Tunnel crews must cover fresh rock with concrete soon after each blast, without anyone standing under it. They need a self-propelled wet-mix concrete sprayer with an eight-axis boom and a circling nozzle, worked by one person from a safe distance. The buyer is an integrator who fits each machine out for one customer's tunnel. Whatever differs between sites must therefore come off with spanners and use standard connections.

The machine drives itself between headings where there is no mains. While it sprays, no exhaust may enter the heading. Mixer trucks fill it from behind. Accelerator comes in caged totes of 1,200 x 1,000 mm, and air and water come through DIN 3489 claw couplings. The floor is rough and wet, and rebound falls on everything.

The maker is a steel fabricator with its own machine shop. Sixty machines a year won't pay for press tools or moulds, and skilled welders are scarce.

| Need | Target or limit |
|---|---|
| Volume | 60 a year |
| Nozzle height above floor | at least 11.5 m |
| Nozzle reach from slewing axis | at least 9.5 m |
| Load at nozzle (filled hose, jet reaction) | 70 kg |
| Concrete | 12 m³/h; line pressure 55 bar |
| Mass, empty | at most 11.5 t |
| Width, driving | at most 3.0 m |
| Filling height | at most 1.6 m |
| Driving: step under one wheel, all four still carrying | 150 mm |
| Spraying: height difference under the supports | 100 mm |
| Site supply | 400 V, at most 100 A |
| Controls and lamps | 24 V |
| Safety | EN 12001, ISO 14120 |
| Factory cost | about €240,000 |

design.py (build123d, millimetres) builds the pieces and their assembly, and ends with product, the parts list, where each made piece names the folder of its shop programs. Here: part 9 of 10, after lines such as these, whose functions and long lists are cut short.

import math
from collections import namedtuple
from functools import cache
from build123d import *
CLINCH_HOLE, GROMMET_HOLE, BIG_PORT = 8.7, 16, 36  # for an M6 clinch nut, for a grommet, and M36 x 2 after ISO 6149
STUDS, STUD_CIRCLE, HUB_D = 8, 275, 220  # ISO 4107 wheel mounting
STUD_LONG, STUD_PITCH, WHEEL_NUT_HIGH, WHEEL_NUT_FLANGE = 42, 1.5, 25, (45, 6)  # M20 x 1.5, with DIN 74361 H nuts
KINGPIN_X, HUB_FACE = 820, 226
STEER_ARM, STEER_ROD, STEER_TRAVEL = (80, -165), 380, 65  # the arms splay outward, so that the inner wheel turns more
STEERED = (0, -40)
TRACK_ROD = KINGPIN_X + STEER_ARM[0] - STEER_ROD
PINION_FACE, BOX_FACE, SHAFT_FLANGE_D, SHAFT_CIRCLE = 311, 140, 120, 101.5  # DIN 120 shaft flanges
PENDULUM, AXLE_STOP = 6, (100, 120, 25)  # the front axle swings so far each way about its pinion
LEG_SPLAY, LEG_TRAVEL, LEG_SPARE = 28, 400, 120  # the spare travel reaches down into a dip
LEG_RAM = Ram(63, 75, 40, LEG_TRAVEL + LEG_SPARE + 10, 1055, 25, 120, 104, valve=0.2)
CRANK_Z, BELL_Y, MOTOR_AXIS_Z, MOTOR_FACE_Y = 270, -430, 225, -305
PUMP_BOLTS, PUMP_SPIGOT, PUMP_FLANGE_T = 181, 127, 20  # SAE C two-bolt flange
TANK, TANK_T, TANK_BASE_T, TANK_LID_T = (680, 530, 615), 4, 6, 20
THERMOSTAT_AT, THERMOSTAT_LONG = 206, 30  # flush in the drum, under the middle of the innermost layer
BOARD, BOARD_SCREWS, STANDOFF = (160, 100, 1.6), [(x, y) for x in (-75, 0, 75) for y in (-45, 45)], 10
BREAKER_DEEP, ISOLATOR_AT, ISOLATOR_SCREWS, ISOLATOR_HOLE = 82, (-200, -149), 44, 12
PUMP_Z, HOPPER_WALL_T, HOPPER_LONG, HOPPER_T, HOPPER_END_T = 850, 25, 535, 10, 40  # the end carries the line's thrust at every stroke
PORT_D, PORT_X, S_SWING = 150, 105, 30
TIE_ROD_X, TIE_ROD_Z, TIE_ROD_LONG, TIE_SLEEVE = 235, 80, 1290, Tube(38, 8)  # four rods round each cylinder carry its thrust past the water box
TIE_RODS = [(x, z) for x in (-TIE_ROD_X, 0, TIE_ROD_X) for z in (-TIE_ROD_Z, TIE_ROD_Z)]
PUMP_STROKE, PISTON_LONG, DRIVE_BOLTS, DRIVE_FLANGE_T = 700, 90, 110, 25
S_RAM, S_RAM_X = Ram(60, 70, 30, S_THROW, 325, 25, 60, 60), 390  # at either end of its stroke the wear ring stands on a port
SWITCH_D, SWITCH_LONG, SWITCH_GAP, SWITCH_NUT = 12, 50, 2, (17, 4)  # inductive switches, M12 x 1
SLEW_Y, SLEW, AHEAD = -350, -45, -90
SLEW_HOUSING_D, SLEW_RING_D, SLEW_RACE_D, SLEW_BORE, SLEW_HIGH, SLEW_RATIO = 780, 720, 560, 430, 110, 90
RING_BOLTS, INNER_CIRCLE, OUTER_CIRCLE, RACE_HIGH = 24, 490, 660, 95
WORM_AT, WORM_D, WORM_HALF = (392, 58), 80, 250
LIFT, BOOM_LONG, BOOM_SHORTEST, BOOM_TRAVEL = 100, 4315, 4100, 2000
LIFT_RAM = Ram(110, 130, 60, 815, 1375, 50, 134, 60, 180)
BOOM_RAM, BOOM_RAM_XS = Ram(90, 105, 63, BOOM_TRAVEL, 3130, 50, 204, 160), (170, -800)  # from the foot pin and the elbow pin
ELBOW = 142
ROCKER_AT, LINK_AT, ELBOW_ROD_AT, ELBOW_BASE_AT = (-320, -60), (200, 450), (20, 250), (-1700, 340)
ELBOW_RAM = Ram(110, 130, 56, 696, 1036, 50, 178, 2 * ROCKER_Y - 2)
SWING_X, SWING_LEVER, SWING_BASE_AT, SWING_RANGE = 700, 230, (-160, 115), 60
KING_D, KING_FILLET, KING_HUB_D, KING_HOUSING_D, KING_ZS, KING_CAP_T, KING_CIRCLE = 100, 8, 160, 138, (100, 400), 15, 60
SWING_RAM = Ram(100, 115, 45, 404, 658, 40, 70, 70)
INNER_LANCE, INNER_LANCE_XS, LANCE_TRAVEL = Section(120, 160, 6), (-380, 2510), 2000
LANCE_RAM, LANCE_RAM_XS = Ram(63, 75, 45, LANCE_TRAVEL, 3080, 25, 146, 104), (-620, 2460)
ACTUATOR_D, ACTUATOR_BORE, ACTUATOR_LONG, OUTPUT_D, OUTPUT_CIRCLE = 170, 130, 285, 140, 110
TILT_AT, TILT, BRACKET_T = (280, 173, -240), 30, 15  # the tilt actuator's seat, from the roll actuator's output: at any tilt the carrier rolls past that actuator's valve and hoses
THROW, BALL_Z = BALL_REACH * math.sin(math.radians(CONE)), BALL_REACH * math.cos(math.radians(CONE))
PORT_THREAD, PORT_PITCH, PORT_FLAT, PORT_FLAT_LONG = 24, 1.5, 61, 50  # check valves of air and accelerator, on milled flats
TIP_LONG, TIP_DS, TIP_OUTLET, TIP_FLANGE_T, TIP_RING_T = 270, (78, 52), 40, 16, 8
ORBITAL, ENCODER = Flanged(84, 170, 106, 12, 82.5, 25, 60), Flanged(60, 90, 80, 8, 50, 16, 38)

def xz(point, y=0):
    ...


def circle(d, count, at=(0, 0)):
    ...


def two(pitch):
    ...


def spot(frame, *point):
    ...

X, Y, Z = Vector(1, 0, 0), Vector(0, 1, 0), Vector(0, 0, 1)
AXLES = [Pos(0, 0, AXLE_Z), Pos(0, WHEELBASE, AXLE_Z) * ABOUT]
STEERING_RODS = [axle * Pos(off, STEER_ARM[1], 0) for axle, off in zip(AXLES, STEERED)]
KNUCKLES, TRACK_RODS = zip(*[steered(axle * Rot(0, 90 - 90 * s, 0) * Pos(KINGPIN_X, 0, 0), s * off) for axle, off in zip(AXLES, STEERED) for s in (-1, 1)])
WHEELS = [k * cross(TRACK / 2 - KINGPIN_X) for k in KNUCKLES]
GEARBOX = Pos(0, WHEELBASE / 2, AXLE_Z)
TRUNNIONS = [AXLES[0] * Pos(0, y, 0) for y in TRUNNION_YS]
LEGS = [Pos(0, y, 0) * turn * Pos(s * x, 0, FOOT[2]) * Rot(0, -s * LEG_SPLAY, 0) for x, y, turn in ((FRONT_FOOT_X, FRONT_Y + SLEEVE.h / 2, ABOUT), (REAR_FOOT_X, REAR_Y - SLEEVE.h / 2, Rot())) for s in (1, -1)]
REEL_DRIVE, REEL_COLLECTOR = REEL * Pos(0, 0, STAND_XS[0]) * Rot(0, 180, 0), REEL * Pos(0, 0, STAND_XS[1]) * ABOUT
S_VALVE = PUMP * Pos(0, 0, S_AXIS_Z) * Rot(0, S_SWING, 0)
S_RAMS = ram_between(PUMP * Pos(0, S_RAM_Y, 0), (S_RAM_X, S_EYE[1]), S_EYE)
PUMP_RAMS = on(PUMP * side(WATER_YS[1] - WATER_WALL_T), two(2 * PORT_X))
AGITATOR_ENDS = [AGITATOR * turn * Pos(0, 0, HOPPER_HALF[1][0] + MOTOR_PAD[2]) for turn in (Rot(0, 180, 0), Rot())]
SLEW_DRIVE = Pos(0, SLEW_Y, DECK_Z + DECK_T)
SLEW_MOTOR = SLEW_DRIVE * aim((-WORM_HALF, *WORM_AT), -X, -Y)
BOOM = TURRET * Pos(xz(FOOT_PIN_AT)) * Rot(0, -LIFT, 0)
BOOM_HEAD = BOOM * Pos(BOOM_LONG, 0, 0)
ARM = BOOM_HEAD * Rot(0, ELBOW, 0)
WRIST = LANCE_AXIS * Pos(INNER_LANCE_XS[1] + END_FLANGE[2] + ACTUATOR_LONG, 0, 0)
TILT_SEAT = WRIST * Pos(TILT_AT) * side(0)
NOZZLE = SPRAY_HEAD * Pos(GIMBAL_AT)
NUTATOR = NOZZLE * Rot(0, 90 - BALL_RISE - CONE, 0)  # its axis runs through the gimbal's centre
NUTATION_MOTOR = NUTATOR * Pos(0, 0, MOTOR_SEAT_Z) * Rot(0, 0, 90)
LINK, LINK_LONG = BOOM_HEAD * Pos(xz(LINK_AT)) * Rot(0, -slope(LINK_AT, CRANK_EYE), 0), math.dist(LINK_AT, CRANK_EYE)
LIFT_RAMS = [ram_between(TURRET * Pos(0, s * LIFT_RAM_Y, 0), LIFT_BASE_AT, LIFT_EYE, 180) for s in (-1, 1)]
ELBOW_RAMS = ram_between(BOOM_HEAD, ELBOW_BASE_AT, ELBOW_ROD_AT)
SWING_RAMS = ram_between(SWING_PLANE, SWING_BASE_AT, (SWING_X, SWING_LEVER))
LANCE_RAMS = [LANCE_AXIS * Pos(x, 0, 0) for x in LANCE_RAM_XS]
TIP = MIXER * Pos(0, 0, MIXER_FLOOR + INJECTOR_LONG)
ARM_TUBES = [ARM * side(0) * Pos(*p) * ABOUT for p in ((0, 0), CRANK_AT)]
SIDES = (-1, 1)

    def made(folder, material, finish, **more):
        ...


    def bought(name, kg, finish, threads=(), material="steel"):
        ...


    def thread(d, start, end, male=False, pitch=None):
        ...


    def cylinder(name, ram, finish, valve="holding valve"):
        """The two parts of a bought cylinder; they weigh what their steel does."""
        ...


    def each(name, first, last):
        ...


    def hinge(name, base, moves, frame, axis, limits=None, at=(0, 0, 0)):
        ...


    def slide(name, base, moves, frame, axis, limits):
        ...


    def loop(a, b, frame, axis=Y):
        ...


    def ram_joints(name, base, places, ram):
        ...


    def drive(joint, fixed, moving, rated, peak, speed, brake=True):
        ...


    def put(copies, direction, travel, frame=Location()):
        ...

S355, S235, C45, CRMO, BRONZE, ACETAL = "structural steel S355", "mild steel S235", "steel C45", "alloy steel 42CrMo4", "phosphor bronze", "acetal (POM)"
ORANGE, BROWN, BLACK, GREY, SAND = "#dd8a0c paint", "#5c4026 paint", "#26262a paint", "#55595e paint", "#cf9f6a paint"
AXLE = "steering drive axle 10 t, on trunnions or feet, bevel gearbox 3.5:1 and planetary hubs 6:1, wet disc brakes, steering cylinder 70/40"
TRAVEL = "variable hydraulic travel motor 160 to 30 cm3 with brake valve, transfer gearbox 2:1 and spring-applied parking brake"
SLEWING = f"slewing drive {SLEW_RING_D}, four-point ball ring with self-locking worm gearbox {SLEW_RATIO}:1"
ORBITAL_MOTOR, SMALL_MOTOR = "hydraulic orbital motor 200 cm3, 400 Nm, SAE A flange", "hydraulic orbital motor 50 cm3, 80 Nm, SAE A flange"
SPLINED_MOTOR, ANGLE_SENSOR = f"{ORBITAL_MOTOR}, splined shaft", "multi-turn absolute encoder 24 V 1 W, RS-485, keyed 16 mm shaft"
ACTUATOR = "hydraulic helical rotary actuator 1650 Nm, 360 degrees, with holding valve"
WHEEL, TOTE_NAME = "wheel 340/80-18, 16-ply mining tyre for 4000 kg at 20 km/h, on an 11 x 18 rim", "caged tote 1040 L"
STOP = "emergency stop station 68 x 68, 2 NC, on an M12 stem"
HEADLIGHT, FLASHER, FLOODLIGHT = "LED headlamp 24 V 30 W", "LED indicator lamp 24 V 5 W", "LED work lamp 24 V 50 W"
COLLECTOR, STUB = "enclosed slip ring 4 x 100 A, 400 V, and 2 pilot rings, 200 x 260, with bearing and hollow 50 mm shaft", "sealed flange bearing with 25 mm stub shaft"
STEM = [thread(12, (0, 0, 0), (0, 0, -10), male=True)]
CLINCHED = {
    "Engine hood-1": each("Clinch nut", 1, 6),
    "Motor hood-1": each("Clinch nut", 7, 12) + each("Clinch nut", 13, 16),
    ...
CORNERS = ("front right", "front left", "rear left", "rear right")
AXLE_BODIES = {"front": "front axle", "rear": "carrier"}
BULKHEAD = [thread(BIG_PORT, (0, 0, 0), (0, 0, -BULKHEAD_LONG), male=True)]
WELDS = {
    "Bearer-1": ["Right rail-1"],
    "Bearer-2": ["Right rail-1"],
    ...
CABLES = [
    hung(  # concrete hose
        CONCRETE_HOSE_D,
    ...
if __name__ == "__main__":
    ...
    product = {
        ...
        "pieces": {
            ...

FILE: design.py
            "Sill cap": made("sill_cap", S235, ORANGE),
            "Axle seat": made("axle_seat", S355, BLACK),
            "Axle stop": made("axle_stop", S355, BLACK),
            "Pivot beam": made("pivot_beam", S355, BLACK),
            "Pivot seat": made("pivot_seat", S355, BLACK),
            "Gearbox seat": made("gearbox_seat", S355, BLACK),
            "Front plate": made("front_plate", S355, ORANGE),
            "Rear plate": made("rear_plate", S355, ORANGE),
            "Pedestal side": made("pedestal_side", S355, ORANGE),
            "Pedestal back": made("pedestal_back", S355, ORANGE),
            "Deck rib": made("deck_rib", S355, ORANGE),
            "Cross rib": made("cross_rib", S355, ORANGE),
            "Turret deck": made("turret_deck", S355, ORANGE),
            "Nose": made("nose", S235, ORANGE),
            "Grab rail": made("grab_rail", S235, ORANGE),
            "Lashing eye": made("lashing_eye", S355, ORANGE),
            "Type plate": made("type_plate", S235, GREY),
            "Leg sleeve": made("leg_sleeve", S355, ORANGE),
            "Engine floor": made("engine_floor", S235, BLACK),
            "Motor floor": made("motor_floor", S235, BLACK),
            "Centre floor": made("centre_floor", S235, BLACK),
            "Rear deck": made("rear_deck", S235, ORANGE),
            "Right guard cheek": made("right_guard_cheek", S235, ORANGE),
            "Left guard cheek": made("left_guard_cheek", S235, ORANGE),
            "Lever guard": made("lever_guard", S235, ORANGE),
            "Wing": made("wing", S235, ORANGE),
            "Wing skirt": made("wing_skirt", S235, ORANGE),
            "Seam strap": made("seam_strap", S235, ORANGE),
            "Wing back": made("wing_back", S235, ORANGE),
            "Wing gable": made("wing_gable", S235, ORANGE),
            "Mudguard front": made("mudguard_front", S235, ORANGE),
            "Mudguard rear": made("mudguard_rear", S235, ORANGE),
            "Mudguard lip": made("mudguard_lip", S235, ORANGE),
            "Clamp pad": made("clamp_pad", S235, ORANGE),
            "Pipe stay": made("pipe_stay", S355, ORANGE),
            "Deck post": made("deck_post", S355, ORANGE),
            "Rail post": made("rail_post", S355, ORANGE),
            "Wing post": made("wing_post", S355, ORANGE),
            "Floor post": made("floor_post", S355, ORANGE),
            "Roof rail": made("roof_rail", S355, ORANGE),
            "Roof bar": made("roof_bar", S355, ORANGE),
            "Roof gusset": made("roof_gusset", S235, ORANGE),
            "Roof": made("roof", S235, ORANGE),
            "Driver floor": made("driver_floor", S235, ORANGE),
            "Console": made("console", S235, ORANGE),
            "Rest post": made("rest_post", S355, ORANGE),
            "Rest bar": made("rest_bar", S355, ORANGE),
            "Leg": made("leg", S355, BLACK),
            "Foot": made("foot", S355, BLACK),
            "Tank base": made("tank_base", S235, ORANGE),
            "Tank rear wall": made("tank_rear_wall", S235, ORANGE),
            "Tank front wall": made("tank_front_wall", S235, ORANGE),
            "Tank lid": made("tank_lid", S235, ORANGE),
            "Suction stub": made("suction_stub", S235, ORANGE),
            "Tank baffle": made("tank_baffle", S235, "steel"),
            "Tank cover": made("tank_cover", S235, ORANGE),
            "Drain boss": made("drain_boss", S235, ORANGE),
            "Engine hood": made("engine_hood", S235, ORANGE),
            "Engine hood wall": made("engine_hood_wall", S235, ORANGE),
            "Motor hood": made("motor_hood", S235, ORANGE),
            "Motor hood wall": made("motor_hood_wall", S235, ORANGE),
            "Hood end": made("hood_end", S235, ORANGE),
            "Hood lip": made("hood_lip", S235, ORANGE),
            "Motor hood end": made("motor_hood_end", S235, ORANGE),
            "Hood grille": made("hood_grille", S235, ORANGE),
            "Louvre cheek": made("louvre_cheek", S235, ORANGE),
            "Louvre slat": made("louvre_slat", S235, ORANGE),
            "Air cowl": made("air_cowl", S235, ORANGE),
            "Cowl front": made("cowl_front", S235, ORANGE),
            "Service door": made("service_door", S235, ORANGE),
            "Cabinet base": made("cabinet_base", S235, ORANGE),
            "Cabinet": made("cabinet", S235, ORANGE),
            "Cabinet roof": made("cabinet_roof", S235, ORANGE),
            "Cabinet lip": made("cabinet_lip", S235, ORANGE),
            "Cabinet lid": made("cabinet_lid", S235, ORANGE),
            "Valve driver board": made("valve_driver_board", "FR4", "green plastic"),
            "Reel stand": made("reel_stand", S235, ORANGE),
            "Reel shaft": made("reel_shaft", S355, BLACK),
            "Reel drum": made("reel_drum", S235, BLACK),
            "Reel disc": made("reel_disc", S235, BLACK),
            "Reel spoke": made("reel_spoke", S235, "#d8d2c6 paint"),
            "Reel ring": made("reel_ring", S235, "#d8d2c6 paint"),
            "Guide post": made("guide_post", S355, ORANGE),
            "Cable guide": made("cable_guide", S235, ORANGE),
            "Guide mouth": made("guide_mouth", S235, ORANGE),
            "Hopper wall": made("hopper_wall", S355, ORANGE, threads=[thread(20, (*p, HOPPER_WALL_T), (*p, 0)) for p in TIE_RODS]),
            "Hopper side": made("hopper_side", S235, ORANGE),
            "Hopper end": made("hopper_end", S355, ORANGE),
            "Motor pad": made("motor_pad", S235, ORANGE),
            "Dump ring": made("dump_ring", S235, ORANGE),
            "Dump flap": made("dump_flap", S235, ORANGE),
            "Shaft housing": made("shaft_housing", S355, ORANGE),
            "Piston spacer": made("piston_spacer", C45, "zinc steel"),
            "Piston stem": made("piston_stem", C45, "zinc steel"),
            "Cylinder seat": made("cylinder_seat", S235, ORANGE),
            "Delivery cylinder": made("delivery_cylinder", S355, "chrome"),
            "Water box rear": made("water_box_rear", S355, ORANGE),
            "Water box": made("water_box", S235, ORANGE),
            "Water box front": made("water_box_front", S355, ORANGE),
            "Tie sleeve": made("tie_sleeve", S355, ORANGE),
            "Wear plate": made("wear_plate", "wear steel 450 HB", "steel"),
            "Shaft bush": made("shaft_bush", BRONZE, "bronze"),
            "S tube shaft": made("s_tube_shaft", C45, "steel"),
            "S tube arm": made("s_tube_arm", S355, "steel"),
            "S tube seat": made("s_tube_seat", S355, "steel"),
            "S tube": made("s_tube", "cast steel", "steel"),
            "S tube journal": made("s_tube_journal", S355, "chrome"),
            "Wear ring": made("wear_ring", "wear steel 450 HB", "steel"),
            "Thrust washer": made("thrust_washer", BRONZE, "bronze"),
            "S tube hub": made("s_tube_hub", S355, ORANGE),
            "S tube lever": made("s_tube_lever", S355, ORANGE),
            "Wear shim": made("wear_shim", S355, "zinc steel"),
            "Lever washer": made("lever_washer", S355, "zinc steel"),
            "Clevis lug": made("clevis_lug", S355, ORANGE),
            "Clevis block": made("clevis_block", S355, ORANGE),
            "Clevis pad": made("clevis_pad", S235, ORANGE),
            "Outlet cover": made("outlet_cover", S355, ORANGE),
            "Outlet housing": made("outlet_housing", S355, ORANGE),
            "Outlet stub": made("outlet_stub", S355, ORANGE),
            "Outlet bush": made("outlet_bush", BRONZE, "bronze"),
            "Agitator shaft": made("agitator_shaft", S355, BLACK),
            "Paddle": made("paddle", S355, BLACK),
            "Grate": made("grate", S235, BLACK),
            "Hatch cover": made("hatch_cover", S235, ORANGE),
            "Rear pipe": made("rear_pipe", S235, SAND),
            "Side pipe": made("side_pipe", S235, SAND),
            "Front pipe": made("front_pipe", S235, SAND),
            "Pipe collar": made("pipe_collar", S355, SAND),
            "Eye stalk": made("eye_stalk", S235, ORANGE),
            "Hose eye": made("hose_eye", S235, BLACK),
            "Hose bracket": made("hose_bracket", S355, ORANGE),
            "Sleeve bracket": made("sleeve_bracket", S355, BROWN),
            "Turret base": made("turret_base", S355, ORANGE),
            "Turret cheek": made("turret_cheek", S355, ORANGE),
            "Turret web": made("turret_web", S355, ORANGE),
            "Centre lug": made("centre_lug", S355, ORANGE),
            "Turret gusset": made("turret_gusset", S355, ORANGE),
            "Mast": made("mast", S355, ORANGE),
            "Cross bar": made("cross_bar", S355, ORANGE),
            "Mast stay": made("mast_stay", S355, ORANGE),
            "Lamp bar": made("lamp_bar", S355, ORANGE),
            "Lamp bar cap": made("lamp_bar_cap", S235, ORANGE),
            "Hose arch": made("hose_arch", S235, ORANGE),
            "Lamp boss": made("lamp_boss", S235, ORANGE),
            "Boom web": made("boom_web", S355, ORANGE),
            "Boom flange": made("boom_flange", S355, ORANGE),
            "Foot tube": made("foot_tube", S355, ORANGE),
            "Foot bush": made("foot_bush", BRONZE, "bronze"),
            "Boom collar": made("boom_collar", S355, ORANGE),
            "Boom saddle": made("boom_saddle", S355, BROWN),
            "Saddle rib": made("saddle_rib", S355, BROWN),
            "Rest shoe": made("rest_shoe", S355, BROWN),
            "Pad stop": made("pad_stop", S355, "zinc steel"),
            "Lift lug": made("lift_lug", S355, ORANGE),
            "Inner boom": made("inner_boom", S355, ORANGE),
            "Boom tail pad": made("boom_tail_pad", ACETAL, "black plastic"),
            "Lance tail pad": made("lance_tail_pad", ACETAL, "black plastic"),
            "Boom mouth pad": made("boom_mouth_pad", ACETAL, "black plastic"),
            "Lance mouth pad": made("lance_mouth_pad", ACETAL, "black plastic"),
            "Head cheek": made("head_cheek", S355, ORANGE),
            "Horn doubler": made("horn_doubler", S355, ORANGE),
            "Horn cover": made("horn_cover", S355, ORANGE),
            "Rocker tube": made("rocker_tube", S355, ORANGE),
            "Rocker": made("rocker", S355, BROWN),
            "Link plate": made("link_plate", S355, BROWN),
            "Arm side": made("arm_side", S355, BROWN),
            "Arm tube": made("arm_tube", S355, BROWN),
            "Link bush": made("link_bush", BRONZE, "bronze"),
            "Arm belly": made("arm_belly", S235, ORANGE),
            "Arm cover": made("arm_cover", S355, BROWN),
            "Kingpin housing": made("kingpin_housing", S355, BROWN),
            "Kingpin bush": made("kingpin_bush", BRONZE, "bronze"),
            "Kingpin": made("kingpin", CRMO, BROWN),
            "Kingpin cap": made("kingpin_cap", S355, ORANGE),
            "Cradle": made("cradle", S355, BROWN),
            "Swing lug": made("swing_lug", S355, BROWN),
            "Swing block": made("swing_block", S355, BROWN),
            "Swing seat": made("swing_seat", S355, BROWN),
            "Lance sole": made("lance_sole", S355, BROWN),
            "Sole web": made("sole_web", S355, BROWN),
            "Sole end": made("sole_end", S355, BROWN),
            "Lance": made("lance", S355, BROWN),
            "Lance collar": made("lance_collar", S355, BROWN),
            "Lance cap": made("lance_cap", S235, BROWN),
            "Line lug": made("line_lug", S235, BROWN),
            "Hanger lug": made("hanger_lug", S355, BROWN),
            "Hanger": made("hanger", S355, BLACK),
            "Inner lance": made("inner_lance", S355, BROWN),
            "End flange": made("end_flange", S355, BROWN),
            "Hose horn": made("hose_horn", S235, BROWN),
            "Line guard": made("line_guard", S235, BROWN),
            "Roll bracket": made("roll_bracket", S355, BROWN),
            "Nozzle carrier": made("nozzle_carrier", S355, BLACK),
            "Gimbal lug": made("gimbal_lug", S355, BLACK),
            "Motor plate": made("motor_plate", S355, BLACK),
            "Eccentric": made("eccentric", CRMO, "zinc steel"),
            "Gimbal": made("gimbal", S355, BROWN),
            "Nozzle tube": made("nozzle_tube", S355, BROWN),
            "Nozzle collar": made("nozzle_collar", S355, BROWN),
            "Nozzle arm": made("nozzle_arm", S235, BROWN),
            "Mixer": made("mixer", S355, BROWN),
            "Injection ring": made("injection_ring", ACETAL, "black plastic"),
            "Nozzle tip": made("nozzle_tip", ACETAL, "#e0801a plastic"),
            "Tip ring": made("tip_ring", S235, BLACK),

            "Sleeve pin": made("sleeve_pin", CRMO, "steel"),
            "Tube pin": made("tube_pin", CRMO, "steel"),
            "Clevis pin": made("clevis_pin", CRMO, "steel"),
            "Cradle pin": made("cradle_pin", CRMO, "steel"),
            "Swing pin": made("swing_pin", CRMO, "steel"),
            "Keeper pad": made("keeper_pad", S355, ORANGE),
            "Small keeper pad": made("small_keeper_pad", S355, BROWN),
            "Lance pin": made("lance_pin", CRMO, "steel"),
            "Foot pin": made("foot_pin", CRMO, "steel"),
            "Lift base pin": made("lift_base_pin", CRMO, "steel"),
            "Lift rod pin": made("lift_rod_pin", CRMO, "steel"),
            "Boom ram pin": made("boom_ram_pin", CRMO, "steel"),
            "Head pin": made("head_pin", CRMO, "steel"),
            "Rocker pin": made("rocker_pin", CRMO, "steel"),
            "Small keeper": made("small_keeper", S235, "zinc steel"),
            "Keeper": made("keeper", S235, "zinc steel"),
            "Axle bolt": {"bought": "ISO4017 M20x50"},
            "Bolt M6x12": {"bought": "ISO4017 M6x12"},
            "Bolt M12x30": {"bought": "ISO4017 M12x30"},
            "Bolt M10x25": {"bought": "ISO4017 M10x25"},
            "Bolt M16x45": {"bought": "ISO4017 M16x45"},
            "Bolt M10x20": {"bought": "ISO4017 M10x20"},
            "Tank lid bolt": {"bought": "ISO4017 M8x25"},
            "Motor bolt": {"bought": "ISO4017 M16x60"},
            "Motor nut": {"bought": "ISO4032 M16"},
            "Clinch nut": {"bought": "CLINCH M6"},
            "Bolt M8x20": {"bought": "ISO4017 M8x20"},
            "Bolt M6x16": {"bought": "ISO4017 M6x16"},
            "Earth screw": {"bought": "ISO4017 M6x8"},
            "Board screw": {"bought": "ISO4762 M3x6"},
            "Encoder screw": {"bought": "ISO4762 M8x30"},
            "Motor screw": {"bought": "ISO4762 M12x30"},
            "Set screw": {"bought": "ISO4026 M8x16"},
            "Bolt M6x20": {"bought": "ISO4017 M6x20"},
            "Tie rod": {"bought": f"ROD M20x{TIE_ROD_LONG}"},
            "Tie rod nut": {"bought": "ISO4032 M20"},
            "Piston bolt": {"bought": "ISO4017 M20x60 A2"},
            "Wear plate screw": {"bought": "ISO10642 M12x40"},
            "Shaft O ring": {"bought": "ORING 75x3"},
            "Lever bolt": {"bought": "ISO4017 M24x65"},
            "Cover bolt": {"bought": "ISO4017 M12x40"},
            "Cover dowel": {"bought": "ISO2338 10x40"},
            "Dump bolt": {"bought": "ISO4017 M16x30"},
            "Coupling bolt": {"bought": "ISO4017 M10x45"},
            "Coupling nut": {"bought": "ISO7040 M10"},
            "Clamp bolt": {"bought": "ISO4017 M10x120"},
            "Race bolt": {"bought": "ISO4017 M16x120"},
            "Turret bolt": {"bought": "ISO4017 M16x55"},
            "Boom pad screw": {"bought": "ISO10642 M8x20"},
            "Lance pad screw": {"bought": "ISO10642 M6x16"},
            "Flange pad bolt": {"bought": "ISO4017 M6x25"},
            "Bolt M12x35": {"bought": "ISO4017 M12x35"},
            "Cradle bolt": {"bought": "ISO4017 M16x40"},
            "Inner O ring": {"bought": "ORING 81x3"},
            "Outer O ring": {"bought": "ORING 85x3"},
            **cylinder("Leg cylinder", LEG_RAM, BLACK, "holding valve and pressure switch"),
            **cylinder("Lift cylinder", LIFT_RAM, BROWN),
            **cylinder("Boom cylinder", BOOM_RAM, BLACK),
            **cylinder("Elbow cylinder", ELBOW_RAM, BLACK),
            **cylinder("Swing cylinder", SWING_RAM, BLACK),
            **cylinder("Lance cylinder", LANCE_RAM, BLACK),
            **cylinder("Switch cylinder", S_RAM, BLACK, "cushioned ends and holding valve"),
            "Eye shim": bought("shim ring DIN 988 25 x 35 x 1.5", 0.006, "steel"),
            "Big eye shim": bought("shim ring DIN 988 50 x 62 x 1.5", 0.012, "steel"),
            "Pump cylinder": bought("flanged hydraulic cylinder 90/50 x 700 with stroke-end sensors", 31, BLACK),
            "Pump cylinder rod": bought("flanged hydraulic cylinder 90/50 x 700 with stroke-end sensors", 17, "chrome"),
            "Piston cup": bought("concrete pump piston cup DN 150", 2, "red plastic", material="polyurethane"),
            "Thrust ring": bought("S-valve thrust ring DN 150, 45 Shore A", 0.17, "black rubber", material="rubber NR"),
            "Axle": bought(AXLE, 230, BLACK),
            "Pendulum axle": bought(AXLE, 240, BLACK),
            "Trunnion support": bought(AXLE, 10, BLACK),
            "Differential": bought(AXLE, 38, "steel"),
            "Axle pinion": bought(AXLE, 5, "steel", [thread(10, xz(p, PINION_FACE), xz(p, PINION_FACE - 20)) for p in circle(SHAFT_CIRCLE, 4)]),
            "Knuckle": bought(AXLE, 45, BLACK),
            "Hub": bought(AXLE, 42, GREY, [thread(20, (HUB_FACE, *p), (HUB_FACE + STUD_LONG, *p), male=True, pitch=STUD_PITCH) for p in circle(STUD_CIRCLE, STUDS)]),
            "Steering rod": bought(AXLE, 9, "chrome"),
            "Track rod": bought(AXLE, 4, BLACK),
            "Rim": bought(WHEEL, 36, ORANGE),
            "Wheel nut": bought("wheel nut M20 x 1.5 with captive thrust flange, DIN 74361 H, class 10", 0.13, "zinc steel", [thread(20, (0, 0, 0), (0, 0, WHEEL_NUT_HIGH), pitch=STUD_PITCH)]),
            "Tyre": bought(WHEEL, 58, "black rubber", material="rubber NR"),
            "Travel motor": bought(TRAVEL, 95, GREY),
            "Travel motor shaft": bought(TRAVEL, 7, "steel", [thread(10, xz(p, s * BOX_FACE), xz(p, s * (BOX_FACE - 20))) for s in SIDES for p in circle(SHAFT_CIRCLE, 4)]),
            "Propeller shaft": bought("propeller shaft, DIN 120 flanges", 17, BLACK),
            "Engine": bought("diesel engine 75 kW, four cylinders, with rubber mounts, starter and 28 V alternator", 420, GREY, [thread(16, (x, BELL_Y, CRANK_Z), (x, BELL_Y + 30, CRANK_Z)) for x, _ in two(PUMP_BOLTS)]),
            "Radiator": bought("radiator and oil cooler with pressure cap and guarded suction fan 24 V 150 W", 42, BLACK, material="aluminium"),
            "Electric motor": bought("three-phase motor IEC 225M, 400 V 45 kW, with SAE C pump pad", 340, "#35608a paint", [thread(16, (x, MOTOR_FACE_Y, MOTOR_AXIS_Z), (x, MOTOR_FACE_Y + 30, MOTOR_AXIS_Z)) for x, _ in two(PUMP_BOLTS)]),
            "Engine pump": bought("hydraulic tandem pump 71 + 45 cm3, SAE C, with outlet check valves", 62, GREY),
            "Motor pump": bought("variable piston tandem pump 71 + 40 cm3, SAE C, summed power regulator set to 42 kW, with outlet check valves", 58, GREY),
            "Filler cap": bought("filler breather cap with dipstick", 0.3, "black plastic", [thread(BIG_PORT, (0, 0, 0), (0, 0, -TANK_LID_T), male=True)]),
            "Return filter": bought("tank-top return filter 400 L/min, 10 micron, with bowl, bypass and flange seal", 6, "aluminium", material="aluminium"),
            "Tank gasket": bought("flat aramid fibre gasket 246 x 220 x 2", 0.03, "grey plastic", material="phenolic laminate"),
            "Drain plug": bought("drain plug M20 x 1.5 with sealing ring, DIN 910", 0.065, "zinc steel", [thread(20, (0, 0, 0), (0, 0, -14), male=True, pitch=1.5)]),
            "Brake valve": bought("3/2 solenoid valve 24 V 0.8 A with 30 bar reducing valve, open to tank without current", 4, GREY),
            "Boom valve bank": bought("proportional valve bank, 9 sections, 24 V 0.8 A coils, with safety relief valve 210 bar and port relief valves", 42, GREY),
            "Carrier valve bank": bought("proportional valve bank, 11 sections, 24 V 0.8 A coils, with safety relief valve 210 bar and port relief valves", 50, GREY),
            "Battery": bought("lead starter battery 24 V 100 Ah with main fuse", 52, "black plastic", material="PP"),
            "Fuel tank": bought("fuel tank 90 L", 12, "black plastic", material="HDPE"),
            "Seat": bought("suspension seat with seat switch 24 V that opens above 25 kg", 24, "black plastic"),
            "Steering column": bought("steering column with hydrostatic steering unit, brake valve and drive lever", 14, BLACK),
            "Dosing pump": bought("peristaltic dosing pump 700 L/h with hydraulic motor and pulse damper", 55, "#35608a paint"),
            "Tote": bought(TOTE_NAME, 17, "#e6e2dc plastic", material="HDPE"),
            "Tote cage": bought(TOTE_NAME, 42, GREY),
            "Hose reel": bought("spring hose reel with 20 m of washing hose", 22, "#c9c9c4 paint"),
            "Mains cable": bought("rubber cable H07RN-F 4 x 25, 400 V, 50 m", 100, "black rubber", material="rubber"),  # wound in, without its site plug
            "Slip ring": bought(COLLECTOR, 11, GREY),
            "Slip ring rotor": bought(COLLECTOR, 4, "steel"),
            "Reel thermostat": bought("screw-in bimetal thermostat M12 x 1, opens at 55 C, 24 V 2 A", 0.02, "brass", [thread(SWITCH_D, (0, 0, 0), (0, 0, -THERMOSTAT_LONG), male=True, pitch=1)], "brass"),
            "Stub bearing": bought(STUB, 2.2, GREY),
            "Stub shaft": bought(STUB, 0.7, "steel"),
            "Orbital motor": bought(ORBITAL_MOTOR, 7, BLACK),
            "Orbital motor shaft": bought(ORBITAL_MOTOR, 0.7, "steel"),
            "Slew motor": bought(SPLINED_MOTOR, 7, BLACK),
            "Slew motor shaft": bought(SPLINED_MOTOR, 0.7, "steel"),
            "Slew encoder": bought(ANGLE_SENSOR, 0.7, "aluminium", material="aluminium"),
            "Slew encoder shaft": bought(ANGLE_SENSOR, 0.3, "steel"),
            "Nutation motor": bought(SMALL_MOTOR, 5.5, BLACK),
            "Nutation motor shaft": bought(SMALL_MOTOR, 0.7, "steel"),
            "Slew housing": bought(SLEWING, 105, BLACK, [thread(12, (-WORM_HALF, WORM_AT[0] + y, WORM_AT[1]), (25 - WORM_HALF, WORM_AT[0] + y, WORM_AT[1])) for y, _ in two(ORBITAL.pitch)] + [thread(8, (WORM_HALF, WORM_AT[0] + y, WORM_AT[1]), (WORM_HALF - 16, WORM_AT[0] + y, WORM_AT[1])) for y, _ in two(ENCODER.pitch)]),
            "Slew ring": bought(SLEWING, 105, BLACK, [thread(16, (*p, SLEW_HIGH), (*p, SLEW_HIGH - 35)) for p in circle(OUTER_CIRCLE, RING_BOLTS)]),
            "Slew worm": bought(SLEWING, 16, "steel"),
            "Rotary actuator": bought(ACTUATOR, 24, BLACK),
            "Actuator shaft": bought(ACTUATOR, 11, BLACK, [thread(12, (*p, ACTUATOR_LONG), (*p, ACTUATOR_LONG - 22)) for p in circle(OUTPUT_CIRCLE, 6)]),
            "Shoulder screw": bought("shoulder screw 12 x 20, M10, ISO 7379, 12.9", 0.042, "blackened steel", [thread(10, (0, 0, 0), (0, 0, -16), male=True)]),
            "Gimbal bush": bought("flanged plain bush 12 x 14 x 15, steel-backed PTFE, ISO 3547", 0.006, "steel"),
            "Gimbal seal": bought("V-ring lip seal for a 12 mm shaft", 0.0004, "black rubber", material="rubber NBR"),
            "Ball seat": bought("spherical plain bearing GE 20, PTFE lined", 0.03, "steel"),
            "Ball": bought("spherical plain bearing GE 20, PTFE lined", 0.035, "steel"),
            "Check valve": bought("check valve with hose tail, M24 x 1.5", 0.45, "brass", [thread(PORT_THREAD, (0, 0, 0), (0, 0, -14), male=True, pitch=PORT_PITCH)], "brass"),
            "Port seal": bought("bonded seal M24, 24.7 x 32 x 2, nitrile, 400 bar", 0.004, "zinc steel"),
            "Grease nipple": bought("grease nipple M6, DIN 71412 A, straight", 0.0031, "zinc steel", [thread(6, (0, 0, -5.5), (0, 0, 0), male=True)], "zinc steel"),
            "Coupling half": bought("half of a two-bolt concrete pipe coupling DN 65, 130 bar, with gasket", 1.3, BLACK),
            "Big coupling half": bought("half of a two-bolt concrete pipe coupling DN 125, 130 bar, with gasket", 2.2, BLACK),
            "Rod coupling half": bought("half of a two-bolt coupling for a concrete pump's 50 mm piston rod", 0.6, "zinc steel"),
            "Outlet bend": bought("concrete pipe bend DN 125, 90 degrees, with 148 collars", 9, SAND),
            "Reducer bend": bought("concrete pipe bend DN 125, 45 degrees, with 148 collars", 5.5, SAND),
            "Reducing pipe": bought("tapered concrete pipe DN 125 to DN 65, 1000 long, with collars", 16, SAND),
            "Hose end": bought("swaged end of a concrete hose DN 65, with collar", 2.2, BLACK),
            "Air coupling": bought("claw coupling DIN 3489 for the site's air, bulkhead M36 x 2", 0.8, "zinc steel", BULKHEAD),
            "Water coupling": bought("claw coupling DIN 3489 for the site's water, bulkhead M36 x 2", 0.8, "zinc steel", BULKHEAD),
            "Air valve": bought("solenoid air valve DN 32, 16 bar, 24 V 0.8 A, shut without current, with flow adjuster and pressure switch", 3, "brass", [thread(BIG_PORT, (0, 0, 0), (0, 0, 24))], "brass"),
            "Cylinder gasket": bought("flat aramid fibre gasket 170 x 152 x 2", 0.02, "grey plastic", material="phenolic laminate"),
            "Agitator seal": bought("double-lip rubber shaft seal 83 x 25 with grease lantern", 0.08, "black rubber", material="rubber NBR"),
            "Shaft wiper": bought("lip seal 80 x 110 x 16 for an S-valve shaft", 0.06, "black rubber", material="rubber NBR"),
            "Outlet wiper": bought("lip seal 150 x 180 x 16 for an S-valve outlet", 0.11, "black rubber", material="rubber NBR"),
            "Pressure cup": bought("U-cup pressure seal 150 x 175 x 15 for an S-valve outlet, 90 Shore A, 130 bar", 0.08, "black rubber", material="rubber NBR"),
            "Cover gasket": bought("full-face aramid fibre gasket 570 x 490 x 1", 0.1, "grey plastic", material="phenolic laminate"),
            "Dump seal": bought("flat rubber gasket for a DN 160 oval flange, 5 thick", 0.22, "black rubber", material="rubber NR"),
            "Lid seal": bought("self-adhesive rubber sealing strip 22 x 4", 0.2, "black rubber", material="rubber EPDM"),
            "Cooler seal": bought("self-adhesive EPDM foam strip 20 x 10", 0.08, "black rubber", material="foam"),
            "Cable gland": bought("cable gland M36 x 2 with strain relief, DIN 89280", 0.3, "brass", [thread(BIG_PORT, (0, 0, 0), (0, 0, -12), male=True)], "brass"),
            "Door knob": bought("mushroom knob 36 with M6 brass insert", 0.025, "black plastic", [thread(6, (0, 0, 0), (0, 0, 12))], "bakelite"),
            "Reflector": bought("self-adhesive round reflector 70", 0.03, "#4a3a28 plastic", material="acrylic"),
            "Spring pin": bought("slotted spring pin ISO 8752 10 x 50, stainless", 0.019, "stainless", material="stainless spring steel 301"),
            "Line grommet": bought("push-in rubber grommet for a 16 hole in 8 plate", 0.002, "black rubber", material="rubber NBR"),
            "Lead grommet": bought("push-in rubber grommet for a 16 hole in 12 plate", 0.002, "black rubber", material="rubber NBR"),
            "Gland plate": bought("cable gland plate with 21 gripping membrane grommets", 0.45, "grey plastic", material="PA6-GF30"),
            "Main breaker": bought("main circuit breaker 400 V 100 A with isolator, 300 mA earth leakage trip, fused 6 A tap and earth terminal", 1.1, "grey plastic", material="PA6"),
            "Isolator handle": bought("lockable door-coupling rotary handle IP65 with 6 mm shaft", 0.15, "red plastic", [thread(6, (0, y, 0), (0, y, 12)) for y, _ in two(ISOLATOR_SCREWS)], "PA6"),
            "Fuse block": bought("fuse block 24 V, 10 blade fuses on two buses, with negative bar", 0.25, "black plastic", material="PA6"),
            "Charger": bought("power supply and battery charger, 3 x 400 V to 28 V 40 A", 1.5, "aluminium", material="aluminium"),
            "Sensor box": bought("sensor input box IP67, 24 V 1 W, 7 M12 sockets, RS-485", 0.5, "black plastic", material="PA6"),
            "Inclinometer": bought("inclination sensor IP69K, 24 V 1 W, RS-485, with one switch input", 0.4, "aluminium", material="aluminium"),
            "Proximity switch": bought("inductive safety switch M12 x 1, 24 V, range 6 mm", 0.03, "stainless", [thread(SWITCH_D, (0, 0, 0), (0, 0, SWITCH_LONG - 10), male=True, pitch=1)], "stainless steel 304"),
            "Switch nut": bought("thin lock nut M12 x 1", 0.004, "stainless", [thread(SWITCH_D, (0, 0, 0), (0, 0, SWITCH_NUT[1]), pitch=1)], "stainless steel 304"),
            "Pipe clamp": bought("pipe clamp half DIN 3015-2 for 76 mm", 0.5, BLACK, material="aluminium"),
            "Hose clamp": bought("hose clamp half DIN 3015-2 for 85 mm", 0.45, BLACK, material="aluminium"),
            "Sleeve clamp": bought("hose clamp half DIN 3015-2 for 70 mm", 0.55, BLACK, material="aluminium"),
            "Standoff": bought("male-female hexagon standoff M3 x 10 + 6, 5.5 across flats, brass", 0.00223, "brass", [thread(3, (0, 0, -0.75), (0, 0, -6), male=True), thread(3, (0, 0, STANDOFF), (0, 0, STANDOFF - 6))], "brass"),
            "Controller": bought("mobile machine controller 24 V 6 W, with radio receiver and RS-485", 0.9, "aluminium", material="aluminium"),
            "Safety relay": bought("two-channel safety relay 24 V 3 W, 16 A contacts", 0.35, "yellow plastic", material="PA6"),
            "Contactor": bought("contactor 400 V 95 A with overload relay, 24 V coil", 1.6, "grey plastic", material="PA6"),
            "Stop box": bought(STOP, 0.12, "yellow plastic", STEM, "ABS"),
            "Stop button": bought(STOP, 0.03, "red plastic", material="PA6"),
            "Headlamp": bought(HEADLIGHT, 0.7, BLACK, STEM, "aluminium"),
            "Headlamp lens": bought(HEADLIGHT, 0.1, "#b9b4a6 plastic", material="PC"),
            "Indicator": bought(FLASHER, 0.25, BLACK, STEM, "aluminium"),
            "Indicator lens": bought(FLASHER, 0.05, "#4a3a28 plastic", material="PC"),
            "Work lamp": bought(FLOODLIGHT, 1.4, ORANGE, STEM, "aluminium"),
            "Work lamp lens": bought(FLOODLIGHT, 0.15, "#fff3c8 plastic", material="PC"),
            "Remote socket": bought("junction box with 7-pole socket and plug", 0.6, "black plastic", STEM, "PA6"),
            "Lead plug": bought("seven-pole plug of the control lead", 0.08, "black plastic", material="PA6"),
            "Remote control": bought("cordless radio remote with battery, two joysticks, stop button and a socket for the lead", 2.5, "yellow plastic", material="PA6"),
        },
        "bodies": {
            "carrier": [],
            "front right leg": ["Leg-1", "Foot-1", "Leg cylinder rod-1", *each("Eye shim", 1, 2), "Tube pin-1", "Small keeper-5", *each("Bolt M6x12", 47, 48)],
            "front left leg": ["Leg-2", "Foot-2", "Leg cylinder rod-2", *each("Eye shim", 3, 4), "Tube pin-2", "Small keeper-6", *each("Bolt M6x12", 49, 50)],
            "rear left leg": ["Leg-3", "Foot-3", "Leg cylinder rod-3", *each("Eye shim", 5, 6), "Tube pin-3", "Small keeper-7", *each("Bolt M6x12", 51, 52)],
            "rear right leg": ["Leg-4", "Foot-4", "Leg cylinder rod-4", *each("Eye shim", 7, 8), "Tube pin-4", "Small keeper-8", *each("Bolt M6x12", 53, 54)],
            "front axle": ["Pendulum axle-1"],
            "front differential": ["Differential-1"],
            "rear differential": ["Differential-2"],
            "drive line": [*each("Axle pinion", 1, 2), "Travel motor shaft-1", *each("Propeller shaft", 1, 2), *each("Bolt M10x25", 1, 16)],
            "front right knuckle": ["Knuckle-1"],
            "front left knuckle": ["Knuckle-2"],
            "rear left knuckle": ["Knuckle-3"],
            "rear right knuckle": ["Knuckle-4"],
            "front right wheel": ["Hub-1", "Rim-1", "Tyre-1", *each("Wheel nut", 1, 8)],
            "front left wheel": ["Hub-2", "Rim-2", "Tyre-2", *each("Wheel nut", 9, 16)],
            "rear left wheel": ["Hub-3", "Rim-3", "Tyre-3", *each("Wheel nut", 17, 24)],
            "rear right wheel": ["Hub-4", "Rim-4", "Tyre-4", *each("Wheel nut", 25, 32)],
            "front steering rod": ["Steering rod-1"],
            "rear steering rod": ["Steering rod-2"],
            "front right track rod": ["Track rod-1"],
            "front left track rod": ["Track rod-2"],
            "rear left track rod": ["Track rod-3"],
            "rear right track rod": ["Track rod-4"],
            "turret": [
                "Lead grommet-3", "Eye stalk-2", "Hose eye-2", "Slew ring-1", "Turret base-1", *each("Turret bolt", 1, 24), *each("Turret cheek", 1, 2), "Turret web-1",
                "Centre lug-1", *each("Turret gusset", 1, 5), "Mast-1", "Cross bar-1", *each("Mast stay", 1, 2), "Lamp bar-1", "Lamp bar cap-1",
                "Hose arch-1", *each("Lamp boss", 1, 2), *each("Work lamp", 1, 2), *each("Work lamp lens", 1, 2), "Foot pin-1", "Lift base pin-1",
                *each("Keeper", 1, 2), *each("Bolt M10x20", 61, 64),
            ],
            "reel": [
                "Reel shaft-1", "Reel drum-1", *each("Reel disc", 1, 2), *each("Reel spoke", 1, 12), *each("Reel ring", 1, 2), "Mains cable-1",
                "Cable gland-1", "Reel thermostat-1", "Slip ring rotor-1", "Orbital motor shaft-1", "Set screw-1", "Spring pin-1",
            ],
            "agitator": ["Orbital motor shaft-2", "Set screw-2", "Spring pin-2", "Agitator shaft-1", *each("Paddle", 1, 4), "Stub shaft-1"],
            "slew worm": ["Slew motor shaft-1", "Slew worm-1", "Slew encoder shaft-1"],
            "eccentric": ["Set screw-3", "Spring pin-3", "Nutation motor shaft-1", "Eccentric-1", "Ball-1"],
            "right piston": [
                "Pump cylinder rod-1", "Piston spacer-1", "Piston stem-1", "Piston cup-1", "Piston bolt-1", *each("Rod coupling half", 1, 4),
                *each("Coupling bolt", 17, 20), *each("Coupling nut", 17, 20),
            ],
            "left piston": [
                "Pump cylinder rod-2", "Piston spacer-2", "Piston stem-2", "Piston cup-2", "Piston bolt-2", *each("Rod coupling half", 5, 8),
                *each("Coupling bolt", 21, 24), *each("Coupling nut", 21, 24),
            ],
            "S tube": [
                "S tube shaft-1", *each("S tube arm", 1, 2), "S tube seat-1", "S tube-1", "S tube journal-1", "Wear ring-1", "Thrust ring-1",
                "Shaft O ring-1", *each("Wear shim", 1, 2), "Thrust washer-1", "S tube hub-1", *each("S tube lever", 1, 2), "Lever washer-1",
                "Lever bolt-1", "Clevis pin-2", "Small keeper-11", *each("Bolt M6x12", 59, 60),
            ],
            "switch barrel": ["Switch cylinder-1"],
            "switch rod": ["Switch cylinder rod-1"],
            "nozzle": [
                "Pipe collar-7", "Hose end-2", *each("Coupling half", 9, 10), *each("Coupling bolt", 9, 10), *each("Coupling nut", 9, 10),
                *each("Shoulder screw", 1, 2), "Nozzle tube-1", "Nozzle collar-1", "Nozzle arm-1", "Ball seat-1", "Mixer-1", "Injection ring-1",
                "Inner O ring-1", "Outer O ring-1", *each("Check valve", 1, 2), "Nozzle tip-1", "Tip ring-1", *each("Bolt M8x20", 12, 15),
                *each("Port seal", 1, 2), *each("Gimbal seal", 1, 2),
            ],
            "boom": [
                *each("Saddle rib", 1, 4), *each("Boom web", 1, 2), *each("Boom flange", 1, 2), "Foot tube-1", *each("Foot bush", 1, 2),
                *each("Boom collar", 1, 2), *each("Boom saddle", 1, 2), *each("Lift lug", 1, 2), "Boom cylinder-1", *each("Boom mouth pad", 1, 4),
                *each("Bolt M6x20", 5, 16), "Grease nipple-1", "Keeper pad-1", "Lift rod pin-1", "Boom ram pin-1", *each("Keeper", 3, 4),
                *each("Bolt M10x20", 65, 68), *each("Flange pad bolt", 1, 12), *each("Pad stop", 1, 4), *each("Bolt M10x25", 21, 32), "Rest shoe-1",
                "Inclinometer-1", *each("Bolt M6x12", 35, 36), "Proximity switch-3", "Switch nut-3",
                "Hose bracket-1", *each("Hose clamp", 1, 2), "Clamp pad-6", *each("Sleeve clamp", 1, 2), *each("Clamp bolt", 9, 12),
            ],
            "inner boom": [
                *each("Eye stalk", 3, 4), *each("Hose eye", 3, 4), "Inner boom-1", "Boom cylinder rod-1", *each("Big eye shim", 1, 2), *each("Boom tail pad", 1, 4), *each("Boom pad screw", 1, 16),
                *each("Head cheek", 1, 2), "Rocker tube-1", *each("Link bush", 1, 2), "Grease nipple-2", *each("Head pin", 1, 3), *each("Keeper", 5, 7),
                *each("Bolt M10x20", 69, 74), *each("Horn doubler", 1, 2), "Horn cover-1", "Clamp pad-7", *each("Sleeve clamp", 3, 4), *each("Clamp bolt", 13, 14),
            ],
            "lance": [
                "Hose eye-5", *each("Lance mouth pad", 1, 4), *each("Bolt M6x16", 13, 20), "Kingpin-1", "Kingpin cap-1", *each("Bolt M12x35", 1, 3),
                "Cradle-1", *each("Swing lug", 2, 3), "Swing block-2", "Lance sole-1", *each("Sole web", 1, 2), *each("Sole end", 1, 2),
                *each("Cradle bolt", 1, 6), "Lance-1", *each("Lance collar", 1, 2), "Lance cap-1", *each("Line lug", 1, 4), *each("Line grommet", 1, 8),
                "Hanger lug-1", "Hanger-1", "Line guard-1", "Lance cylinder-1", "Cradle pin-1", "Small keeper pad-1", "Lance pin-1", "Small keeper-12",
                *each("Bolt M6x12", 61, 62), "Keeper-16", *each("Bolt M10x20", 91, 92), "Sleeve bracket-1", *each("Sleeve clamp", 5, 6), *each("Clamp bolt", 15, 16),
            ],
            "near lift barrel": ["Lift cylinder-1"],
            "far lift barrel": ["Lift cylinder-2"],
            "near lift rod": ["Lift cylinder rod-1"],
            "far lift rod": ["Lift cylinder rod-2"],
            "inner lance": [
                *each("Lance tail pad", 1, 4), *each("Lance pad screw", 1, 8), "Inner lance-1", "End flange-1", "Hose horn-1", "Lance cylinder rod-1", *each("Eye shim", 9, 10),
                "Rotary actuator-1", *each("Bolt M12x35", 4, 7), "Tube pin-5", "Small keeper-9", *each("Bolt M6x12", 55, 56),
            ],
            "link": ["Rocker tube-2", *each("Link plate", 1, 2), *each("Link bush", 3, 4), "Grease nipple-3", "Head pin-4", "Keeper-8", *each("Bolt M10x20", 75, 76)],
            "rocker": [*each("Rocker", 1, 2), *each("Rocker pin", 1, 3), *each("Keeper", 9, 14), *each("Bolt M10x20", 77, 88)],
            "elbow barrel": ["Elbow cylinder-1"],
            "elbow rod": ["Elbow cylinder rod-1"],
            "arm": [
                *each("Arm side", 1, 2), *each("Arm tube", 1, 2), *each("Link bush", 5, 8), *each("Grease nipple", 4, 6), "Arm belly-1", "Arm cover-1",
                "Kingpin housing-1", *each("Kingpin bush", 1, 2), "Swing lug-1", "Swing block-1", "Swing seat-1", "Swing pin-1", "Keeper-15",
                *each("Bolt M10x20", 89, 90),
            ],
            "swing barrel": ["Swing cylinder-1"],
            "swing rod": ["Swing cylinder rod-1"],
            "wrist": ["Rotary actuator-2", "Actuator shaft-1", *each("Bolt M12x35", 8, 11), *each("Bolt M12x30", 5, 10), "Roll bracket-1"],
            "head": [
                "Actuator shaft-2", *each("Bolt M12x30", 11, 16), "Nozzle carrier-1", *each("Gimbal lug", 1, 2), "Motor plate-1", "Nutation motor-1",
                *each("Motor screw", 11, 12), *each("Gimbal bush", 3, 4),
            ],
            "gimbal": ["Gimbal-1", *each("Shoulder screw", 3, 4), *each("Gimbal bush", 1, 2), *each("Gimbal seal", 3, 4)],
        },
        "joins": [  # every screw without a lock nut is set in medium threadlocker
            *[[a, b, "weld"] for a, others in WELDS.items() for b in others],
            *[[bush, "Foot tube-1", "press"] for bush in each("Foot bush", 1, 2)],
            *[[bush, "Kingpin housing-1", "press"] for bush in each("Kingpin bush", 1, 2)],
            *[[f"Link bush-{2 * k + n}", tube, "press"] for k, tube in enumerate([*each("Rocker tube", 1, 2), *each("Arm tube", 1, 2)]) for n in (1, 2)],
            ["Shaft bush-1", "Shaft housing-1", "press"],
            ["Shaft wiper-1", "Shaft housing-1", "press"],
            ["Outlet bush-1", "Outlet housing-1", "press"],
            ["Outlet wiper-1", "Outlet housing-1", "press"],
            *[[dowel, "Hopper end-1", "press"] for dowel in each("Cover dowel", 1, 2)],
            *[[bush, seat, "press"] for bush, seat in zip(each("Gimbal bush", 1, 4), ["Gimbal-1", "Gimbal-1", *each("Gimbal lug", 1, 2)])],
            ["Ball seat-1", "Nozzle arm-1", "press"],
            ["Remote control-1", "Seat-1", "rests"],
            *[[nut, sheet, "press"] for sheet, nuts in CLINCHED.items() for nut in nuts],
            ["Spring pin-1", "Reel shaft-1", "press"],
            ["Spring pin-2", "Agitator shaft-1", "press"],
            ["Spring pin-3", "Eccentric-1", "press"],
            ["Ball-1", "Eccentric-1", "press"],
            ["Cooler seal-1", "Radiator-1", "glue"],
            ["Lid seal-1", "Cabinet lid-1", "glue"],
            ["Dump seal-1", "Dump ring-1", "glue"],
            ["Reflector-1", "Front plate-1", "glue"],
        ],
        "joints": [
            hinge("slew", "carrier", "turret", SLEW_DRIVE, Z, [AHEAD - SLEW - 180, AHEAD - SLEW + 180], (0, 0, RACE_HIGH / 2)),
            hinge("lift", "turret", "boom", BOOM, -Y, [-LIFT, 0]),
            slide("extension", "boom", "inner boom", BOOM_HEAD, X, [BOOM_SHORTEST - BOOM_LONG, BOOM_SHORTEST + BOOM_TRAVEL - BOOM_LONG]),
            hinge("elbow", "inner boom", "arm", ARM, -Y, [0, ELBOW]),
            hinge("lance swing", "arm", "lance", ARM, Z, [-SWING_RANGE, SWING_RANGE], (SWING_X, 0, KING_ZS[1])),
            slide("lance slide", "lance", "inner lance", LANCE_RAMS[1], X, [0, LANCE_TRAVEL]),
            hinge("head roll", "inner lance", "wrist", WRIST, X, [-180, 180]),
            hinge("head tilt", "wrist", "head", TILT_SEAT, Z, [-120 - TILT, 120 - TILT], (0, 0, ACTUATOR_LONG)),
            hinge("nutation", "head", "eccentric", NUTATION_MOTOR, Z),
            hinge("gimbal yaw", "head", "gimbal", NOZZLE, Z),
            hinge("gimbal pitch", "gimbal", "nozzle", NOZZLE, Y),
            hinge("slew worm", "carrier", "slew worm", SLEW_MOTOR, Z),
            hinge("rocker", "inner boom", "rocker", BOOM_HEAD, Y, at=xz(ROCKER_AT)),
            hinge("link", "rocker", "link", LINK, Y),
            *ram_joints("near lift", "turret", LIFT_RAMS[0], LIFT_RAM),
            *ram_joints("far lift", "turret", LIFT_RAMS[1], LIFT_RAM),
            *ram_joints("elbow", "inner boom", ELBOW_RAMS, ELBOW_RAM),
            *ram_joints("swing", "arm", SWING_RAMS, SWING_RAM),
            *ram_joints("switch", "carrier", S_RAMS, S_RAM),
            hinge("S tube", "carrier", "S tube", S_VALVE, Y, [-2 * S_SWING, 0]),
            slide("right piston", "carrier", "right piston", PUMP_RAMS[0], -Z, [0, PUMP_STROKE]),
            slide("left piston", "carrier", "left piston", PUMP_RAMS[1], -Z, [-PUMP_STROKE, 0]),
            hinge("agitator", "carrier", "agitator", AGITATOR_ENDS[1], Z),
            hinge("reel", "carrier", "reel", REEL_DRIVE, -Z),
            *[slide(f"{c} leg", "carrier", f"{c} leg", at, Z, [-LEG_SPARE, LEG_TRAVEL]) for c, at in zip(CORNERS, LEGS)],
            {**hinge("pendulum", "carrier", "front axle", TRUNNIONS[0], Y, [-PENDULUM, PENDULUM]), "holds_by": "load"},
            hinge("travel", "carrier", "drive line", GEARBOX, Y),
            *[hinge(f"{end} differential", AXLE_BODIES[end], f"{end} differential", Pos(at.position), X) for end, at in zip(("front", "rear"), AXLES)],
            *[slide(f"{end} steering", AXLE_BODIES[end], f"{end} steering rod", at, X, [-STEER_TRAVEL - off, STEER_TRAVEL - off]) for end, at, off in zip(("front", "rear"), STEERING_RODS, STEERED)],
            *[hinge(f"{c} kingpin", AXLE_BODIES[c.split()[0]], f"{c} knuckle", at, Z) for c, at in zip(CORNERS, KNUCKLES)],
            *[hinge(f"{c} track rod", f"{c} knuckle", f"{c} track rod", at, Z) for c, at in zip(CORNERS, TRACK_RODS)],
            *[hinge(f"{c} wheel", f"{c} knuckle", f"{c} wheel", at, Z if "left" in c else -Z) for c, at in zip(CORNERS, WHEELS)],
        ],
        "stops": [
            *[{"joint": "pendulum", "at": -s * PENDULUM, "between": ["Pendulum axle-1", f"Axle stop-{k}"]} for k, s in enumerate(SIDES, 1)],
            *[{"joint": "S tube", "at": end, "between": ["Switch cylinder rod-1", "Switch cylinder-1"]} for end in (-2 * S_SWING, 0)],
        ],
        "loops": [
            loop("near lift rod", "boom", LIFT_RAMS[0][1]),
            loop("far lift rod", "boom", LIFT_RAMS[1][1]),
            loop("link", "arm", ARM_TUBES[1], Z),
            loop("elbow rod", "rocker", ELBOW_RAMS[1]),
            loop("swing rod", "lance", SWING_RAMS[1]),
            loop("switch rod", "S tube", S_RAMS[1]),
            {**loop("nozzle", "eccentric", NUTATOR * Pos(THROW, 0, BALL_Z), Z), "type": "ball"},
            *[loop(f"{c} track rod", f"{c.split()[0]} steering rod", at * Pos(-TRACK_ROD, 0, 0), Z) for c, at in zip(CORNERS, TRACK_RODS)],
        ],
        "couples": [
            {"follows": "slew worm", "drive": "slew", "ratio": SLEW_RATIO, "between": ["Slew worm-1", "Slew ring-1"], "unit": True},
            *[{"follows": f"{end} differential", "drive": "travel", "ratio": 1 / 3.5, "between": [f"Differential-{k}", f"Axle pinion-{k}"], "unit": True} for k, end in enumerate(("front", "rear"), 1)],
            *[{"follows": f"{c} wheel", "drive": f"{c.split()[0]} differential", "ratio": 1 / 6, "between": [f"Hub-{k + 1}", f"Differential-{k // 2 + 1}"], "unit": True} for k, c in enumerate(CORNERS)],
        ],
        # Rated at 160 bar and peak at 200, on the shortest lever of the range and on the side of the piston that bears the load.
        # Port relief valves keep the two telescopes' long rods from buckling. Those of the concrete pistons open at 180 bar, which holds a blocked line to 65 bar.
        # A brake is a holding valve, the self-locking worm or the closed steering unit; only travel has a friction brake
        "drives": [
            drive("slew", "Slew motor-1", "Slew motor shaft-1", 12800, 16000, 5),
            drive("lift", "Lift cylinder-1", "Lift cylinder rod-1", 89000, 111000, 3),  # both cylinders together, of which one is named
            drive("extension", "Boom cylinder-1", "Boom cylinder rod-1", 52000, 65000, 100),
            drive("elbow", "Elbow cylinder-1", "Elbow cylinder rod-1", 20000, 25000, 5),
            drive("lance swing", "Swing cylinder-1", "Swing cylinder rod-1", 11100, 13900, 5),
            drive("lance slide", "Lance cylinder-1", "Lance cylinder rod-1", 12000, 18000, 200),
            drive("head roll", "Rotary actuator-1", "Actuator shaft-1", 1320, 1650, 45),
            drive("head tilt", "Rotary actuator-2", "Actuator shaft-2", 1320, 1650, 45),
            drive("nutation", "Nutation motor-1", "Nutation motor shaft-1", 64, 80, 360, brake=False),
            drive("travel", "Travel motor-1", "Travel motor shaft-1", 730, 920, 12000),
            drive("front steering", "Pendulum axle-1", "Steering rod-1", 41000, 51000, 60),
            drive("rear steering", "Axle-1", "Steering rod-2", 41000, 51000, 60),
            *[drive(f"{c} leg", f"Leg cylinder-{k}", f"Leg cylinder rod-{k}", 49000, 62000, 80) for k, c in enumerate(CORNERS, 1)],
            *[drive(f"{c} piston", f"Pump cylinder-{k}", f"Pump cylinder rod-{k}", 102000, 115000, 160, brake=False) for k, c in enumerate(("right", "left"), 1)],
            drive("S tube", "Switch cylinder-1", "Switch cylinder rod-1", 3800, 4800, 120),
            drive("agitator", "Orbital motor-2", "Orbital motor shaft-2", 320, 400, 180, brake=False),
            drive("reel", "Orbital motor-1", "Orbital motor shaft-1", 320, 400, 120, brake=False),
        ],
        "tools": [{"on": "Nozzle tip-1", "at": spot(TIP, 0, 0, TIP_LONG), "payload_kg": 70}],
        "cables": CABLES,
        "beside": ["Lead plug-1"],
        "order": [
            {"put": ["Right rail-1"]},
            put(["Bearer-1"], -Y, 1600),
            put(["Bearer-2"], Y, 2310),
            put(["Bearer-3"], Y, 1560),
            put(["Left rail-1"], Z, 20),
            put(["Pump bearer-1"], Y, 1250),
            put(each("Deck bearer", 1, 2), Z, 20),
            put(each("Axle seat", 1, 2), Y, 910),
            put(each("Axle stop", 1, 2), -Y, 870),

            put(each("Pivot beam", 1, 2), -Z, 100),
            put(each("Pivot seat", 1, 2), -Z, 20),
            put(["Gearbox seat-1"], -Y, 830),
            put(["Right sill-1"], -Y, 1710),
            put(["Left sill-1"], -Y, 1710),
            put(each("Sill cap", 1, 2), -Y, 20),
            put(each("Sill cap", 3, 4), Y, 20),
            put(["Front plate-1"], Z, 400),
            put(["Rear plate-1"], Z, 390),
            put(each("Pedestal side", 1, 2), Z, 880),
            put(["Pedestal back-1"], Z, 670),
            put(each("Deck rib", 1, 2), Z, 190),
